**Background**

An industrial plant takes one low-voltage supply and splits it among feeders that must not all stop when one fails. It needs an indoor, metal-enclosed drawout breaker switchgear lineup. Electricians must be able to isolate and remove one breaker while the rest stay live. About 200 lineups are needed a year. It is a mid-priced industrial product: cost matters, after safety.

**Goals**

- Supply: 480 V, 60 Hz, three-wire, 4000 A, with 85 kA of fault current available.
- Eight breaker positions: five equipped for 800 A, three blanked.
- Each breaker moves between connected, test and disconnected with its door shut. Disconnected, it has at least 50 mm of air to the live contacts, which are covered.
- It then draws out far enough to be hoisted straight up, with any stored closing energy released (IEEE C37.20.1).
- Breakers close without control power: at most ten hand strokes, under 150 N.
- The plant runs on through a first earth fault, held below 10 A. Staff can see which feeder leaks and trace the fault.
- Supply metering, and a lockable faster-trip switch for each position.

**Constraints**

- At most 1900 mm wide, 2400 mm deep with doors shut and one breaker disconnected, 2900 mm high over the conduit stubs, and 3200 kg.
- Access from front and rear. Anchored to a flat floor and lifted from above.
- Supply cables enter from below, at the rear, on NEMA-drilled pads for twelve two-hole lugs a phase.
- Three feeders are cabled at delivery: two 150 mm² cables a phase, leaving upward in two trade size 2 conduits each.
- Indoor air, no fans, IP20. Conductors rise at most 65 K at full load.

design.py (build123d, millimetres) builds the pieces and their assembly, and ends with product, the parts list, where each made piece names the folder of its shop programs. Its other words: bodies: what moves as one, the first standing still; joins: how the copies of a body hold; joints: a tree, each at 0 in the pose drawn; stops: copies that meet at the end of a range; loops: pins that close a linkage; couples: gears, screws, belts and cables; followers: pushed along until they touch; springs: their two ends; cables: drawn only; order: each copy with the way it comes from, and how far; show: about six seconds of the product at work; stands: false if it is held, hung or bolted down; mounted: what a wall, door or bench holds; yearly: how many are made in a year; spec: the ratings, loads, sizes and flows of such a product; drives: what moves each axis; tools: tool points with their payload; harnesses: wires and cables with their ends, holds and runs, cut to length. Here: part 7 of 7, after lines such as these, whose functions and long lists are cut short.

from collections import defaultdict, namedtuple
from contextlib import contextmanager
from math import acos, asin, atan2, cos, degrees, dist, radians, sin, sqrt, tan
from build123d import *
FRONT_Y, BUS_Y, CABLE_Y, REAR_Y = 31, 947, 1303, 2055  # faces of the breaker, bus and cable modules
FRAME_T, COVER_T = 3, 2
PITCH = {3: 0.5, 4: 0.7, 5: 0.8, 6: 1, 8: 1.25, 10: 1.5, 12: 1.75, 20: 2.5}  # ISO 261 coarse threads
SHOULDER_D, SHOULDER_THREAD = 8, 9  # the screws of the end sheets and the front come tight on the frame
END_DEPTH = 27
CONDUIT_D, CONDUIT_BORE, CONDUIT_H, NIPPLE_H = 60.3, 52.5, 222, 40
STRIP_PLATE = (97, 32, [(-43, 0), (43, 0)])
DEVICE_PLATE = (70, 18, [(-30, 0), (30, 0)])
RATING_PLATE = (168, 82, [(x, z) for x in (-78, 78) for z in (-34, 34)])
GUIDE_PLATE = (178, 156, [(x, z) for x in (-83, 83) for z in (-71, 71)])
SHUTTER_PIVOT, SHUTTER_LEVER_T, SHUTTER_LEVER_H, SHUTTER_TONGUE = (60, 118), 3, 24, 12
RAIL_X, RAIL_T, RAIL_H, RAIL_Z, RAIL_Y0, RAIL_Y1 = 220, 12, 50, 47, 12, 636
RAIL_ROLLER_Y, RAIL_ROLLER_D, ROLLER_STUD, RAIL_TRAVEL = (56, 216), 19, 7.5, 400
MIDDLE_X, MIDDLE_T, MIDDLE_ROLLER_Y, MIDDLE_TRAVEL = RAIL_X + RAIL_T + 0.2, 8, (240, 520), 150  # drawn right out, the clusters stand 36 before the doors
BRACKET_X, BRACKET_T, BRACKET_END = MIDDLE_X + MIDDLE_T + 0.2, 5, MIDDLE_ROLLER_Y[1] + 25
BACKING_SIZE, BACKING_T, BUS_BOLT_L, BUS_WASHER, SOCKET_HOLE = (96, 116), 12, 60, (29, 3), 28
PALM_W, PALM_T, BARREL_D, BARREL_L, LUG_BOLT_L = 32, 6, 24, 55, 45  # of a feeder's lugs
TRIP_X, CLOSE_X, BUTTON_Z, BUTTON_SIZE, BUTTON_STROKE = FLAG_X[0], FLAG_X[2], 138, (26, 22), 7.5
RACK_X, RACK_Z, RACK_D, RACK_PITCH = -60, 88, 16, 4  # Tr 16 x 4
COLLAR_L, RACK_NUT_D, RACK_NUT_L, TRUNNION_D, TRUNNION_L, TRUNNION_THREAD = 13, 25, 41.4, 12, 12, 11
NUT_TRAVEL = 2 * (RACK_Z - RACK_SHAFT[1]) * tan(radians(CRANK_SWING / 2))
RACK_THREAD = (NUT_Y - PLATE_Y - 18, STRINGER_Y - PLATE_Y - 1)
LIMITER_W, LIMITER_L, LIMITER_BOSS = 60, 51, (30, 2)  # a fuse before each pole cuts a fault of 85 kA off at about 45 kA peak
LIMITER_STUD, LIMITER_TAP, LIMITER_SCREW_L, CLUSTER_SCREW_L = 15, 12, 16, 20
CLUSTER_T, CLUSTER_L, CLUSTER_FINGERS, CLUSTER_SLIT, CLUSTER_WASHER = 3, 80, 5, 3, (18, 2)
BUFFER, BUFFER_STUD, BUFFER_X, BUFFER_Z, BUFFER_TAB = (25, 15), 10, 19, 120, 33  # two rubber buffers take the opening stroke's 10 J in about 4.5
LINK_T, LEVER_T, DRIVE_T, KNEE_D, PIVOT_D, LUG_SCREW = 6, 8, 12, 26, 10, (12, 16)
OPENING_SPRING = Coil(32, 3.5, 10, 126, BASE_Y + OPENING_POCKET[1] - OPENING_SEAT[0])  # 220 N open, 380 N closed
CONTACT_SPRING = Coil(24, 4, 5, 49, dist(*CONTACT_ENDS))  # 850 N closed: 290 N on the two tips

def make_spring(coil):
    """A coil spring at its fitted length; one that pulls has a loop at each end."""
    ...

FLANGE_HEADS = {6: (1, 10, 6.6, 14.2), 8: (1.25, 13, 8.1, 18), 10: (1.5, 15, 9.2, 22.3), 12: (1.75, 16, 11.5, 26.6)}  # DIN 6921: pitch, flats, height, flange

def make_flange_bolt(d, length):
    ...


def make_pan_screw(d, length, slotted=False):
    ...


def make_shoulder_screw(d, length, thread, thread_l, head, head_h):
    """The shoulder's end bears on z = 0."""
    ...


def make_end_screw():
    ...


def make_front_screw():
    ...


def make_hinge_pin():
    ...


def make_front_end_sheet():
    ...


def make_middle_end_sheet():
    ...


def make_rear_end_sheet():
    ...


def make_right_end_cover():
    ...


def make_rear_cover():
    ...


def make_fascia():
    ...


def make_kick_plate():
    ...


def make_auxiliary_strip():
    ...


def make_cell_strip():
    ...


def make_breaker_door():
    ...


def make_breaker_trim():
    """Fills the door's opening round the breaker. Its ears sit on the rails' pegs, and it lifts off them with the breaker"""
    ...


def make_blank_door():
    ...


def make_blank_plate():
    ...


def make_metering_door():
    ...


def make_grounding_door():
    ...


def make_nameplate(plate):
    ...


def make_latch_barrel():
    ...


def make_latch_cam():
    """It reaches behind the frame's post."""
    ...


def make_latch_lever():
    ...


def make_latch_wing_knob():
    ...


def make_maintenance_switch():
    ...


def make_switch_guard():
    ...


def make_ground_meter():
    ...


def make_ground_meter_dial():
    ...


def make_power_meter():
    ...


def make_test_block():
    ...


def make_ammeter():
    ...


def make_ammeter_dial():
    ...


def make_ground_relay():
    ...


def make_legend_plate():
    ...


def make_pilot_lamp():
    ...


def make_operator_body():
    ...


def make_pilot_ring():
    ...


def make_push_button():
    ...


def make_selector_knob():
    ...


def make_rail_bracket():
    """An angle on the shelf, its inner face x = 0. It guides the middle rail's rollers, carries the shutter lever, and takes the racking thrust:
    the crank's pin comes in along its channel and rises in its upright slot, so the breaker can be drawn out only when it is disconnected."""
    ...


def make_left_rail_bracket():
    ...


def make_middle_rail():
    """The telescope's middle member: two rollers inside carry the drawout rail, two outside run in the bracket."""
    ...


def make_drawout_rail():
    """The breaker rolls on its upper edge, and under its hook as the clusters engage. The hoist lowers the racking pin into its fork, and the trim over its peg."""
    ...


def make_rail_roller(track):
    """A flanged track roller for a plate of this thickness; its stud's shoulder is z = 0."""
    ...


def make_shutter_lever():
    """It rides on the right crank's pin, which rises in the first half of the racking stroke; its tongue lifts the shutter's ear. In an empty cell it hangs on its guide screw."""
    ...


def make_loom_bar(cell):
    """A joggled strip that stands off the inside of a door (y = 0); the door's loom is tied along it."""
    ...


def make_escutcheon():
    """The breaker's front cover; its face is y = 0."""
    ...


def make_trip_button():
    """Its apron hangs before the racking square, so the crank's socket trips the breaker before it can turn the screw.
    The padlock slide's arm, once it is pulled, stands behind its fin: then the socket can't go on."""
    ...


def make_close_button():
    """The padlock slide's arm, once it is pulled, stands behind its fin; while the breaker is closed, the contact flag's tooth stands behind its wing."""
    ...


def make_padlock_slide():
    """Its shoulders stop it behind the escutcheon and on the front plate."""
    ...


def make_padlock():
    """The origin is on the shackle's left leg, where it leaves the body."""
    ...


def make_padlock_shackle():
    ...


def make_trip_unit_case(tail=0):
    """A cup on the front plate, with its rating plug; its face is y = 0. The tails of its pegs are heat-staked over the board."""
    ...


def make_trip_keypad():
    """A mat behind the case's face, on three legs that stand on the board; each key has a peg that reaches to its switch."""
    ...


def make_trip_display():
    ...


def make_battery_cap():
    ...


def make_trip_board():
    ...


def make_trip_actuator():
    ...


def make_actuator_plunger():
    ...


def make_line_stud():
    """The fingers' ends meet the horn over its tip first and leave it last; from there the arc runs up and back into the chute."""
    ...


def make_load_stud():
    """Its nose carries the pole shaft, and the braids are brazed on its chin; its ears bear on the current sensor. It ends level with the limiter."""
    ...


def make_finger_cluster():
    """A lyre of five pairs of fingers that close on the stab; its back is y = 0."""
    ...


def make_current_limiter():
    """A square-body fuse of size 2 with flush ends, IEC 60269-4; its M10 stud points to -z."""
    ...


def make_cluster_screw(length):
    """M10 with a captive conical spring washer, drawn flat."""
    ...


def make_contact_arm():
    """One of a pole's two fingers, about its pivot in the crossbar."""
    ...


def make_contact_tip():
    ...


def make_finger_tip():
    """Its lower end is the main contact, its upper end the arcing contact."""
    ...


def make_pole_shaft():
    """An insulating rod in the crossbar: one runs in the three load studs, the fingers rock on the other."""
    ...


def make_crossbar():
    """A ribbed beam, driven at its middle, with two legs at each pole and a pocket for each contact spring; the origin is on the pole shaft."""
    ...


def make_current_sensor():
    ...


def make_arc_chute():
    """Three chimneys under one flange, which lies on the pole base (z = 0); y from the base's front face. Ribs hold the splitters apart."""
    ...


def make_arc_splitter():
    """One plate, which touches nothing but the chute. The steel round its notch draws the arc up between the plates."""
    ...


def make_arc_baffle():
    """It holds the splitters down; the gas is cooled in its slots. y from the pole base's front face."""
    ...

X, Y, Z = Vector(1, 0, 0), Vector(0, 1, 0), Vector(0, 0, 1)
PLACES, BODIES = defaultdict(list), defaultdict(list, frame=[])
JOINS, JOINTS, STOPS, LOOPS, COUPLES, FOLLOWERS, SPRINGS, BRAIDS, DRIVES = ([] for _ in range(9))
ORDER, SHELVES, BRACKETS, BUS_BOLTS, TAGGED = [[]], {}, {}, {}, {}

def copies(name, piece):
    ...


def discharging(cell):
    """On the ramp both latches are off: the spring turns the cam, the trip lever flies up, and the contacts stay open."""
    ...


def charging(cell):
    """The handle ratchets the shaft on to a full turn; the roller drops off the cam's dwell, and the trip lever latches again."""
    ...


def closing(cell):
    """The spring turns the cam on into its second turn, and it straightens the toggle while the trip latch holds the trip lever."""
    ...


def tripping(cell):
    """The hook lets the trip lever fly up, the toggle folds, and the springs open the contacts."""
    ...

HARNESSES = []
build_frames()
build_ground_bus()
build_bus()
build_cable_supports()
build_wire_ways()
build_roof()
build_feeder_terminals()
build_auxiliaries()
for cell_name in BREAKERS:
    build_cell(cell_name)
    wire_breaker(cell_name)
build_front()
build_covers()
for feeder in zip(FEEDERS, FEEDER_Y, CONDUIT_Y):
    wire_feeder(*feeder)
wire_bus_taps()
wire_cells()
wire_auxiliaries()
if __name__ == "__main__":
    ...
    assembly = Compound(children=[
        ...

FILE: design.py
        *copies("Line stud", make_line_stud()),  # Line stud
        *copies("Contact tip", make_contact_tip()),  # Contact tip
        *copies("Load stud", make_load_stud()),  # Load stud
        *copies("Current sensor", make_current_sensor()),  # Current sensor
        *copies("Contact arm", make_contact_arm()),  # Contact arm
        *copies("Contact spring", make_spring(CONTACT_SPRING)),  # Contact spring
        *copies("Crossbar", make_crossbar()),  # Crossbar
        *copies("Pole shaft", make_pole_shaft()),  # Pole shaft
        *copies("Finger tip", make_finger_tip()),  # Finger tip
        *copies("Link screw", make_shoulder_screw(*LUG_SCREW, 10, 16, 18, 9)),  # Link screw
        *copies("Finger cluster", make_finger_cluster()),  # Finger cluster
        *copies("Cluster screw", make_cluster_screw(CLUSTER_SCREW_L)),  # Cluster screw
        *copies("Current limiter", make_current_limiter()),  # Current limiter
        *copies("Limiter screw", make_cluster_screw(LIMITER_SCREW_L)),  # Limiter screw
        *copies("Opening spring", make_spring(OPENING_SPRING)),  # Opening spring
        *copies("Arc chute", make_arc_chute()),  # Arc chute
        *copies("Arc splitter", make_arc_splitter()),  # Arc splitter
        *copies("Arc baffle", make_arc_baffle()),  # Arc baffle
        *copies("Trip actuator", make_trip_actuator()),  # Trip actuator
        *copies("Actuator plunger", make_actuator_plunger()),  # Actuator plunger
        *copies("Trip unit case", make_trip_unit_case()),  # Trip unit case
        *copies("Trip display", make_trip_display()),  # Trip display
        *copies("Trip keypad", make_trip_keypad()),  # Trip keypad
        *copies("Battery cap", make_battery_cap()),  # Battery cap
        *copies("Trip board", make_trip_board()),  # Trip board
        *copies("Padlock slide", make_padlock_slide()),  # Padlock slide
        *copies("Trip button", make_trip_button()),  # Trip button
        *copies("Close button", make_close_button()),  # Close button
        *copies("Escutcheon", make_escutcheon()),  # Escutcheon
        *copies("Rail bracket", make_rail_bracket()),  # Rail bracket
        *copies("Left rail bracket", make_left_rail_bracket()),  # Left rail bracket
        *copies("Rail roller", make_rail_roller(RAIL_T)),  # Rail roller
        *copies("Middle rail", make_middle_rail()),  # Middle rail
        *copies("Bracket roller", make_rail_roller(BRACKET_T)),  # Bracket roller
        *copies("Shutter lever", make_shutter_lever()),  # Shutter lever
        *copies("Lever screw", make_shoulder_screw(PIVOT_D, SHUTTER_LEVER_T + 0.5, 8, BRACKET_T, 16, 3.5)),  # Lever screw
        *copies("Drawout rail", make_drawout_rail()),  # Drawout rail
        *copies("Breaker trim", make_breaker_trim()),  # Breaker trim
        *copies("Bolt M8x10", make_flange_bolt(8, 10)),  # Bolt M8x10
        *copies("Padlock shackle", make_padlock_shackle()),  # Padlock shackle
        *copies("Padlock", make_padlock()),  # Padlock
        *copies("Blank door", make_blank_door()),  # Blank door
        *copies("Blank plate", make_blank_plate()),  # Blank plate
        *copies("Latch barrel", make_latch_barrel()),  # Latch barrel
        *copies("Latch wing knob", make_latch_wing_knob()),  # Latch wing knob
        *copies("Latch cam", make_latch_cam()),  # Latch cam
        *copies("Hinge pin", make_hinge_pin()),  # Hinge pin
        *copies("Breaker door", make_breaker_door()),  # Breaker door
        *copies("Latch lever", make_latch_lever()),  # Latch lever
        *copies("Cell strip", make_cell_strip()),  # Cell strip
        *copies("Cell nameplate", make_nameplate(STRIP_PLATE)),  # Cell nameplate
        *copies("Screw M3x5", make_pan_screw(3, 5)),  # Screw M3x5
        *copies("Maintenance switch", make_maintenance_switch()),  # Maintenance switch
        *copies("Switch guard", make_switch_guard()),  # Switch guard
        *copies("Kick plate", make_kick_plate()),  # Kick plate
        *copies("Fascia", make_fascia()),  # Fascia
        *copies("Front screw", make_front_screw()),  # Front screw
        *copies("End screw", make_end_screw()),  # End screw
        *copies("Grounding door", make_grounding_door()),  # Grounding door
        *copies("Short loom bar", make_loom_bar("3D")),  # Short loom bar
        *copies("Ammeter", make_ammeter()),  # Ammeter
        *copies("Ammeter dial", make_ammeter_dial()),  # Ammeter dial
        *copies("Ground relay", make_ground_relay()),  # Ground relay
        *copies("Device nameplate", make_nameplate(DEVICE_PLATE)),  # Device nameplate
        *copies("Instruction plate", make_nameplate(GUIDE_PLATE)),  # Instruction plate
        *copies("Green lamp", make_pilot_lamp()),  # Green lamp
        *copies("Red lamp", make_pilot_lamp()),  # Red lamp
        *copies("Push button body", make_operator_body()),  # Push button body
        *copies("Push button", make_push_button()),  # Push button
        *copies("Selector body", make_operator_body()),  # Selector body
        *copies("Legend plate", make_legend_plate()),  # Legend plate
        *copies("Pilot ring", make_pilot_ring()),  # Pilot ring
        *copies("Selector knob", make_selector_knob()),  # Selector knob
        *copies("Metering door", make_metering_door()),  # Metering door
        *copies("Long loom bar", make_loom_bar("3B")),  # Long loom bar
        *copies("Ground meter", make_ground_meter()),  # Ground meter
        *copies("Ground meter dial", make_ground_meter_dial()),  # Ground meter dial
        *copies("Power meter", make_power_meter()),  # Power meter
        *copies("Test block", make_test_block()),  # Test block
        *copies("Rating plate", make_nameplate(RATING_PLATE)),  # Rating plate
        *copies("Auxiliary strip", make_auxiliary_strip()),  # Auxiliary strip
        *copies("Front end sheet", make_front_end_sheet()),  # Front end sheet
        *copies("Middle end sheet", make_middle_end_sheet()),  # Middle end sheet
        *copies("Rear end sheet", make_rear_end_sheet()),  # Rear end sheet
        *copies("Right end cover", make_right_end_cover()),  # Right end cover
        *copies("Rear cover", make_rear_cover()),  # Rear cover
    ])


def made(material, finish, *names, **words):
    return {name: {"folder": name.lower().replace(" ", "_").replace("-", "_"), "material": material, "finish": finish, **words} for name in names}


def thread(d, pitch, z0, z1, male=True):
    return {"male": male, "d": d, "pitch": pitch, "from": [0, 0, z0], "to": [0, 0, z1]}


def tapped(d, way, points, pitch=None):
    return [{"male": False, "d": d, "pitch": pitch or FLANGE_HEADS[d][0], "from": p, "to": Vector(p) + way} for p in points]


def bought(name, material, finish, grams, *threads):
    return {"bought": name, "material": material, "finish": finish, "grams": grams, **({"threads": list(threads)} if threads else {})}


def screw_grams(d, length):
    return round(0.0058 * d * d * (length + 2.4 * d), 1)


def flange_bolt(d, length):
    return bought(f"hex flange bolt M{d} x {length}, class 8.8, zinc plated, DIN 6921", "steel, class 8.8", "zinc steel", screw_grams(d, length), thread(d, FLANGE_HEADS[d][0], 0, -length))


def locking_screw(d, length):
    return bought(f"pan head screw M{d} x {length}, ISO 7045, self-locking, with nylon patch", "steel", "zinc steel", screw_grams(d, length), thread(d, PITCH[d], 0, -length))


def cluster_screw(length):
    return bought(f"socket head screw M10 x {length}, class 8.8, with captive conical spring washer", "steel, class 8.8", "zinc steel", screw_grams(10, length), thread(10, PITCH[10], 0, CLUSTER_WASHER[1] - length))


def bus_bolt(length):
    return bought(f"hex bolt M12 x {length}, class 8.8, with captive conical spring washer DIN 6796", "steel, class 8.8", "zinc steel", screw_grams(12, length) + 4, thread(12, PITCH[12], -20, BUS_WASHER[1] - length))


def panel_screw(head, length):
    return bought(f"{head} shoulder screw {SHOULDER_D} x {length}, M6, zinc plated", "steel", "zinc steel", screw_grams(SHOULDER_D, length), thread(6, PITCH[6], -length, -length - SHOULDER_THREAD))


GREY = "#a3a6a5 paint"
LATCH = "quarter-turn door latch 19, cam 35, with detent"
SWITCH = "lit selector switch 16 mm, 24 V, with padlockable guard"
METER = "ground current panel meter 1 mA, snap-in"
AC_AMMETER = "AC panel ammeter 0 to 8 A, snap-in"
BUTTON = "push button 30 mm, momentary, 120 V 10 A"
PULSE_SELECTOR = "selector switch 30 mm, two positions, 120 V 10 A"
PADLOCK = "padlock 44, brass, long shackle"
ACTUATOR = "flux-shift trip actuator, latching solenoid 12 V, 150 N, stroke 4, sprung overtravel 2.5"

PIECES = {
    **made("mild steel S235", GREY, "Floor plate", "Cell side frame", "Bus side frame", "Cable side frame", "Cross tie", "Three-cell wall", "Two-cell wall",
           "Auxiliary wall", "Cell shelf", "Auxiliary shelf", "Hinge bracket", "Roof plate", "Conduit roof plate", "End roof plate", "Bus vent lid", "Short hoist rail",
           "Long hoist rail", "Hoist track", "Hoist stop", "Rear hoist rail", "Lifting lug", "Lifting block", "Cable support", "Resistor shelf", "Discharge ramp"),
    **made("mild steel S235", "zinc steel", "Rail bracket", "Drawout rail", "Carriage side", "Carriage front", "Carriage stringer", "Racking shaft", "Racking fork",
           "Position cam", "Left cheek", "Right cheek", "Handle bracket", "Latch link", "Left rail bracket", "Shutter lever", "Backing plate", "Racking guide",
           "Middle rail", "Reset lever", "Discharge lever", "Discharge pin"),
    **made("cast steel", "zinc steel", "Racking crank"),
    **made("steel DC01", GREY, "Front end sheet", "Middle end sheet", "Rear end sheet", "Right front cover", "Right end cover", "Rear cover", "Vent box", "Fascia", "Kick plate", "Cell strip",
           "Auxiliary strip", "Breaker door", "Breaker trim", "Blank door", "Blank plate", "Metering door", "Grounding door", "Short loom bar", "Long loom bar"),
    **made("acrylic", "white plastic", "Cell nameplate", "Device nameplate", "Rating plate", "Instruction plate"),
    **made("steel C45", "zinc steel", "Racking screw", "Latch pin", "Lever shaft"),
    **made("GPO-3 laminate", "#9c2f25 plastic", "Stab plate", "Shutter", "Feeder barrier", "Incoming barrier", "Riser comb", "Main bus support", "Pole base",
           "Runback brace", "Arc baffle", "Riser keeper", "Cable cleat"),
    **made("SMC", "#8a8478 plastic", "Stab hood", "Arc chute", "Crossbar", "Gas shield"),
    **made("copper ETP", "copper", "Ground shoe", "Ground bus", "Ground riser"),
    **made("copper ETP", "silver", "Line stab", "Runback", "Riser", "Main bar", "Riser connector", "Incoming pad", "Line stud", "Load stud", "Contact arm"),
    **made("PC-ABS V0", "#46474a plastic", "Escutcheon"),
    **made("steel DC01", "blackened steel", "Padlock slide"),
    **made("aluminium A356", "#a9aaa8 paint", "Charging handle"),
    **made("PC-ABS V0", "black plastic", "Trip unit case"),
    **made("FR4", "green plastic", "Trip board"),
    **made("spring steel", "steel", "Pawl spring", flexible=True),
    **made("bronze CuSn12", "bronze", "Racking nut", "Cam shaft bush"),
    **made("copper CuCr1Zr", "silver", "Finger cluster", "Ground leaf"),
    **made("silver contact AgNi", "silver", "Contact tip"),
    **made("silver contact AgSnO2", "silver", "Finger tip"),
    **made("steel DC01", "nickel", "Arc splitter"),
    **made("alloy steel 42CrMo4", "blackened steel", "Cam shaft", "Closing cam", "Stop disc", "Ratchet wheel", "Spring crank", "Spring anchor", "Trip lever", "Drive lever",
           "Trip latch", "Close latch", "Drive pawl", "Holding pawl"),
    **made("steel DC01", "#b5524a paint", "Contact flag"),
    **made("steel DC01", "#d9d9d9 paint", "Charge flag", "Position flag"),
    **made("spring steel", "steel", "Closing spring", "Opening spring", "Contact spring", "Latch spring", "Reset spring", "Held reset spring", "Handle spring",
           "Shutter spring", "Lifted shutter spring"),
    **made("aluminium 5052-H32", "#55575a paint", "Legend plate"),
    **made("pultruded GRP", "#c9c39a plastic", "Pole shaft"),
    **made("PA6-GF30 V0", "#d8261c plastic", "Trip button"),
    **made("PA6-GF30 V0", "black plastic", "Close button"),
    **made("silicone", "#2b2b2d plastic", "Trip keypad"),
    "Conduit stub": bought("rigid conduit stub, trade size 2, with box connector", "steel", "zinc steel", 1400, thread(CONDUIT_D, 2.2, -FRAME_T, -16), thread(CONDUIT_D, 2.2, CONDUIT_H - 4, CONDUIT_H + 10)),
    "Conduit nipple": bought("rigid conduit nipple, trade size 2, with box connector", "steel", "zinc steel", 450, thread(CONDUIT_D, 2.2, -FRAME_T, -16), thread(CONDUIT_D, 2.2, NIPPLE_H - 4, NIPPLE_H + 10)),
    "Conduit locknut": bought("conduit locknut, trade size 2", "steel", "zinc steel", 50, thread(CONDUIT_D, 2.2, 0, -5, False)),
    "Grounding bushing": bought("insulated grounding bushing, trade size 2", "malleable iron", "blackened steel", 200, thread(CONDUIT_D, 2.2, -12, 0, False)),
    "Hinge pin": bought("grooved pin 6 x 12, round head, steel, ISO 8746", "steel", "zinc steel", 4),
    "Latch barrel": bought(LATCH, "zinc die-cast", "chrome", 35),
    "Latch cam": bought(LATCH, "steel", "zinc steel", 30),
    "Latch lever": bought(LATCH, "zinc die-cast", "black plastic", 70),
    "Latch wing knob": bought(LATCH, "zinc die-cast", "black plastic", 75),
    "Maintenance switch": bought(SWITCH, "PC", "#2a3170 plastic", 18),
    "Switch guard": bought(SWITCH, "PC", "clear", 14),
    "Ground meter": bought(METER, "ABS", "black plastic", 110),
    "Ground meter dial": bought(METER, "acrylic", "white plastic", 25),
    "Power meter": bought("power quality meter 120 V 10 W, 5 A inputs", "PC-ABS V0", "#1d2733 plastic", 2300),
    "Test block": bought("instrument test block 600 V 30 A, with cover", "bakelite", "black plastic", 600),
    "Ammeter": bought(AC_AMMETER, "ABS", "black plastic", 170),
    "Ammeter dial": bought(AC_AMMETER, "acrylic", "white plastic", 45),
    "Ground relay": bought("ground fault relay 120 V 3 W, with panel adapter", "PC-ABS V0", "light grey plastic", 450),
    "Green lamp": bought("pilot lamp 30 mm, green, 120 V 1 W", "PC", "#123522 plastic", 120, thread(30, 1.5, 0, 12)),
    "Red lamp": bought("pilot lamp 30 mm, red, 120 V 1 W", "PC", "#6e1218 plastic", 120, thread(30, 1.5, 0, 12)),
    "Push button body": bought(BUTTON, "zinc die-cast", "black plastic", 130, thread(30, 1.5, 0, 12)),
    "Push button": bought(BUTTON, "PA6", "black plastic", 8),
    "Selector body": bought(PULSE_SELECTOR, "zinc die-cast", "black plastic", 130, thread(30, 1.5, 0, 12)),
    "Selector knob": bought(PULSE_SELECTOR, "PA6", "black plastic", 15),
    "Pilot ring": bought("ring nut for 30 mm pilot devices", "zinc die-cast", "chrome", 30, thread(30, 1.5, 1, 15, False)),
    "Current transformer": bought("current transformer 4000/5, window 151 x 22, with bar clamp", "epoxy with iron and copper", "black plastic", 4500),
    "Ground sensor": bought("zero-sequence current sensor 10 A / 1 mA, 600 V, for three bars 80 x 10, with bar clamp", "epoxy with iron and copper", "black plastic", 5200),
    "Voltage transformer": bought("voltage transformer, three-phase open delta, 480/120 V 2 x 300 VA", "iron and copper", "black paint", 21000),
    "Control transformer": bought("control transformer 480/120 V 1 kVA", "iron and copper", "black paint", 15000),
    "Grounding transformer": bought("zigzag grounding transformer 480 V, 10 A neutral", "iron and copper", "dark grey paint", 95000),
    "Grounding resistor": bought("grounding resistor 277 V 55 ohm 2000 W, tapped at 40 ohm", "steel and porcelain", "zinc steel", 25000),
    "DIN rail": bought("DIN rail 35 x 7.5, slotted, 400 long", "steel", "zinc steel", 130),
    "Pulsing contactor": bought("contactor 3-pole 25 A, coil 120 V AC, with rail clip", "PA6-GF30 V0", "light grey plastic", 350),
    "Fuse holder": bought("fuse holder 3-pole 600 V, with fuses 10x38 and rail clip", "PA6 V0", "white plastic", 190),
    "Terminal block": bought("rail terminal block 16-way 4 mm2 32 A, with rail clip", "PA6 V0", "grey plastic", 170),
    "Power supply": bought("power supply 120 V AC to 24 V DC 15 W, with rail clip", "PC-ABS V0", "light grey plastic", 110),
    "Wire duct": bought("slotted wiring duct 40 x 80 x 2000, with cover and foam tape back", "PVC", "grey plastic", 1000),
    "Top duct": bought("slotted wiring duct 40 x 80 x 1000, with cover and foam tape back", "PVC", "grey plastic", 500),
    "Grommet": bought("rubber grommet for a hole of 20, bore 12", "rubber EPDM", "black rubber", 3),
    "Secondary block": bought("secondary disconnect 6-way 120 V 10 A, cell half", "PBT-GF30 V0", "black plastic", 110),
    "Secondary plug": bought("secondary disconnect 6-way 120 V 10 A, sprung half", "PBT-GF30 V0", "black plastic", 40),
    "Padlock": bought(PADLOCK, "brass", "brass", 230),
    "Padlock shackle": bought(PADLOCK, "steel", "chrome", 26),
    "Carriage roller": bought("flanged track roller 30, stud M10", "bearing steel", "steel", 110, thread(10, 1.5, 0, -8)),
    "Rail roller": bought("flanged track roller 19 x 13, stud M8, with thread lock", "bearing steel", "steel", 38, thread(8, 1.25, 0, -ROLLER_STUD)),
    "Bracket roller": bought("flanged track roller 19 x 6, stud M8, with thread lock", "bearing steel", "steel", 24, thread(8, 1.25, 0, -ROLLER_STUD)),
    "Drive roller": bought("track roller 26 x 12, stud M10", "bearing steel", "steel", 55, thread(10, 1.5, 0, -DRIVE_T)),
    "Racking collar": bought("shaft clamp collar 16 x 34 x 13", "steel", "blackened steel", 70),
    "Current sensor": bought("current sensor 800 A / 0.2 A, epoxy moulded", "epoxy with iron and copper", "black plastic", 520),
    "Trip display": bought("LCD module 30 x 59, 3.3 V", "glass", "#3b3f28 plastic", 25),
    "Battery cap": bought("panel holder with lithium coin cell 3 V", "PA6", "light grey plastic", 6),
    "Trip actuator": bought(ACTUATOR, "steel and copper", "zinc steel", 140, thread(12, 1, 0, -6)),
    "Actuator plunger": bought(ACTUATOR, "steel", "steel", 6),
    "Current limiter": bought("current-limiting fuse 690 V 1250 A, 200 kA, square body size 2, flush ends M10, with stud", "ceramic and copper", "white plastic", 600,
                              thread(10, 1.5, 0, -LIMITER_STUD), thread(10, 1.5, LIMITER_L, LIMITER_L - LIMITER_TAP, False)),
    "Opening buffer": bought("rubber buffer 25 x 15, high damping, 70 Shore A, stud M6, with thread lock", "rubber NBR", "black rubber", 16, thread(6, 1, 0, -BUFFER_STUD)),
    "Cluster screw": cluster_screw(CLUSTER_SCREW_L),
    "Limiter screw": cluster_screw(LIMITER_SCREW_L),
    "Bus bolt": bus_bolt(BUS_BOLT_L),
    "Lug bolt": bus_bolt(LUG_BOLT_L),
    "Cable lug": bought("compression lug 150 mm2, long barrel, NEMA two-hole, tinned copper", "copper", "silver", 230),
    "Lever screw": bought("low head shoulder screw 10 x 3.5, M8, with thread lock", "steel", "blackened steel", 9, thread(8, 1.25, 0, -BRACKET_T)),
    "Link screw": bought("shoulder screw 12 x 16, M10, ISO 7379, 12.9, with thread lock", "steel", "blackened steel", 40, thread(10, 1.5, 0, -16)),
    "Pivot screw": bought("low head shoulder screw 10 x 6.5, M8, with thread lock", "steel", "blackened steel", 13, thread(8, 1.25, 0, -11)),
    "Trunnion screw": bought("low head shoulder screw 12 x 12, M10, 12.9, with thread lock", "steel", "blackened steel", 24, thread(10, 1.5, 0, -TRUNNION_THREAD)),
    "Handle screw": bought("shoulder screw 12 x 30, M10, ISO 7379, 12.9", "steel", "blackened steel", 52, thread(10, 1.5, 0, -16)),
    "Screw M3x5": {"bought": "ISO7045 M3x5"},
    "Screw M4x8": locking_screw(4, 8),
    "Screw M6x8": locking_screw(6, 8),
    "Screw M6x10": locking_screw(6, 10),
    "Front screw": panel_screw("slotted pan head", FRONT_Y),
    "End screw": panel_screw("hex flange", END_DEPTH),
    "Bolt M6x25": flange_bolt(6, 25),
    "Bolt M6x35": flange_bolt(6, 35),
    "Bolt M6x16": flange_bolt(6, 16),
    "Bolt M8x10": flange_bolt(8, 10),
    "Bolt M8x20": flange_bolt(8, 20),
    "Bolt M8x30": flange_bolt(8, 30),
    "Bolt M12x30": flange_bolt(12, 30),
    "Nut M12": bought("serrated flange nut M12, class 8, zinc plated, DIN 6923", "steel, class 8", "zinc steel", 20, thread(12, 1.75, 0, 12, False)),
}
THREADS = {
    "Racking screw": [thread(RACK_D, RACK_PITCH, *RACK_THREAD)],
    "Racking nut": tapped(RACK_D, Y * RACK_NUT_D, [(0, -RACK_NUT_D / 2, 0)], RACK_PITCH),
}
for name, threads in THREADS.items():
    PIECES[name]["threads"] = threads

product = {
    "name": "Low-voltage drawout switchgear lineup, 480 V 4000 A",
    "yearly": 200,
    "pieces": PIECES,
    "bodies": dict(BODIES),
    "joins": JOINS,
    "joints": JOINTS,
    "stops": STOPS,
    "loops": LOOPS,
    "couples": COUPLES,
    "followers": FOLLOWERS,
    "springs": SPRINGS,
    "drives": DRIVES,
    "stands": False,  # it is anchored to the floor
    "mounted": [f"Floor plate-{k}" for k in (1, 2, 3)],
    # Supplies:
    #   480 V, 4000 A: incoming pads, main bus, risers; each breaker gives up to 800 A, through its three limiters, to its runbacks.
    #   480 V, 400 A: from the runbacks of 1A, 1B and 1C through the roof conduits to their loads (harnesses Feeder).
    #   480 V, 6.5 A: bus taps to the fuses F1 (grounding transformer T1) and F2 (voltage transformer T2, control transformer T3).
    #   120 V, 8.3 A: T3, fuse F3, terminals X1; to the power meter P1, the ground relay K2 and the 24 V supply G1 (harness Auxiliary).
    #   24 V, 0.6 A: G1 to the eight maintenance switches, and from each through the secondary disconnect to its trip unit (harness Cells).
    #   12 V, 0.2 A: each breaker's three current sensors feed its trip board, which fires the trip actuator (harness Breaker).
    # Inputs and loads (harness Auxiliary):
    #   Current transformers (5 A) and T2 (120 V, fuse F3) reach P1 through the test blocks XI and XV.
    #   Ground sensors reach their meters through the terminals X2; the three spare cells' meters end there.
    #   T1's star point is earthed through R1, the ammeter P2 and K2. K2 reads both buttons, lights the lamps and, through the selector, pulses K1.
    "harnesses": HARNESSES,
    "cables": BRAIDS,  # bare copper ropes, brazed at both ends: no current crosses a pivot
    "order": ORDER[0],
    "show": [
        {"move": {"racking nut 1C": NUT_TRAVEL, "latch 1B": 90}, "seconds": 1},
        {"move": {"door 1B": 110}, "seconds": 0.9},
        *discharging("1B"),
        {"move": {"left middle rail 1B": MIDDLE_TRAVEL, "right middle rail 1B": MIDDLE_TRAVEL, "rails 1B": RAIL_TRAVEL}, "seconds": 1},
        *charging("1B"),
        {"move": {"close button 1B": BUTTON_STROKE}, "seconds": 0.3},
        *closing("1B"),
        *tripping("1B"),
    ],
    "spec": {
        "volts": 480, "amps": 4000, "hz": 60, "ka": 85, "watts_lost": 2500, "cooling": "AN", "ip": "IP20", "grams": 2720000, "size": [1727, None, None],
        "mates": [["Incoming pad-1", "NEMA pad 4"], ["Runback-15", "NEMA pad 2"], ["DIN rail-1", "DIN rail"]],
        "swap": {"pull": -Y, "grip": "Carriage side-1", "release": "racking screw 1A", "live": False, "tools": True},
    },
}
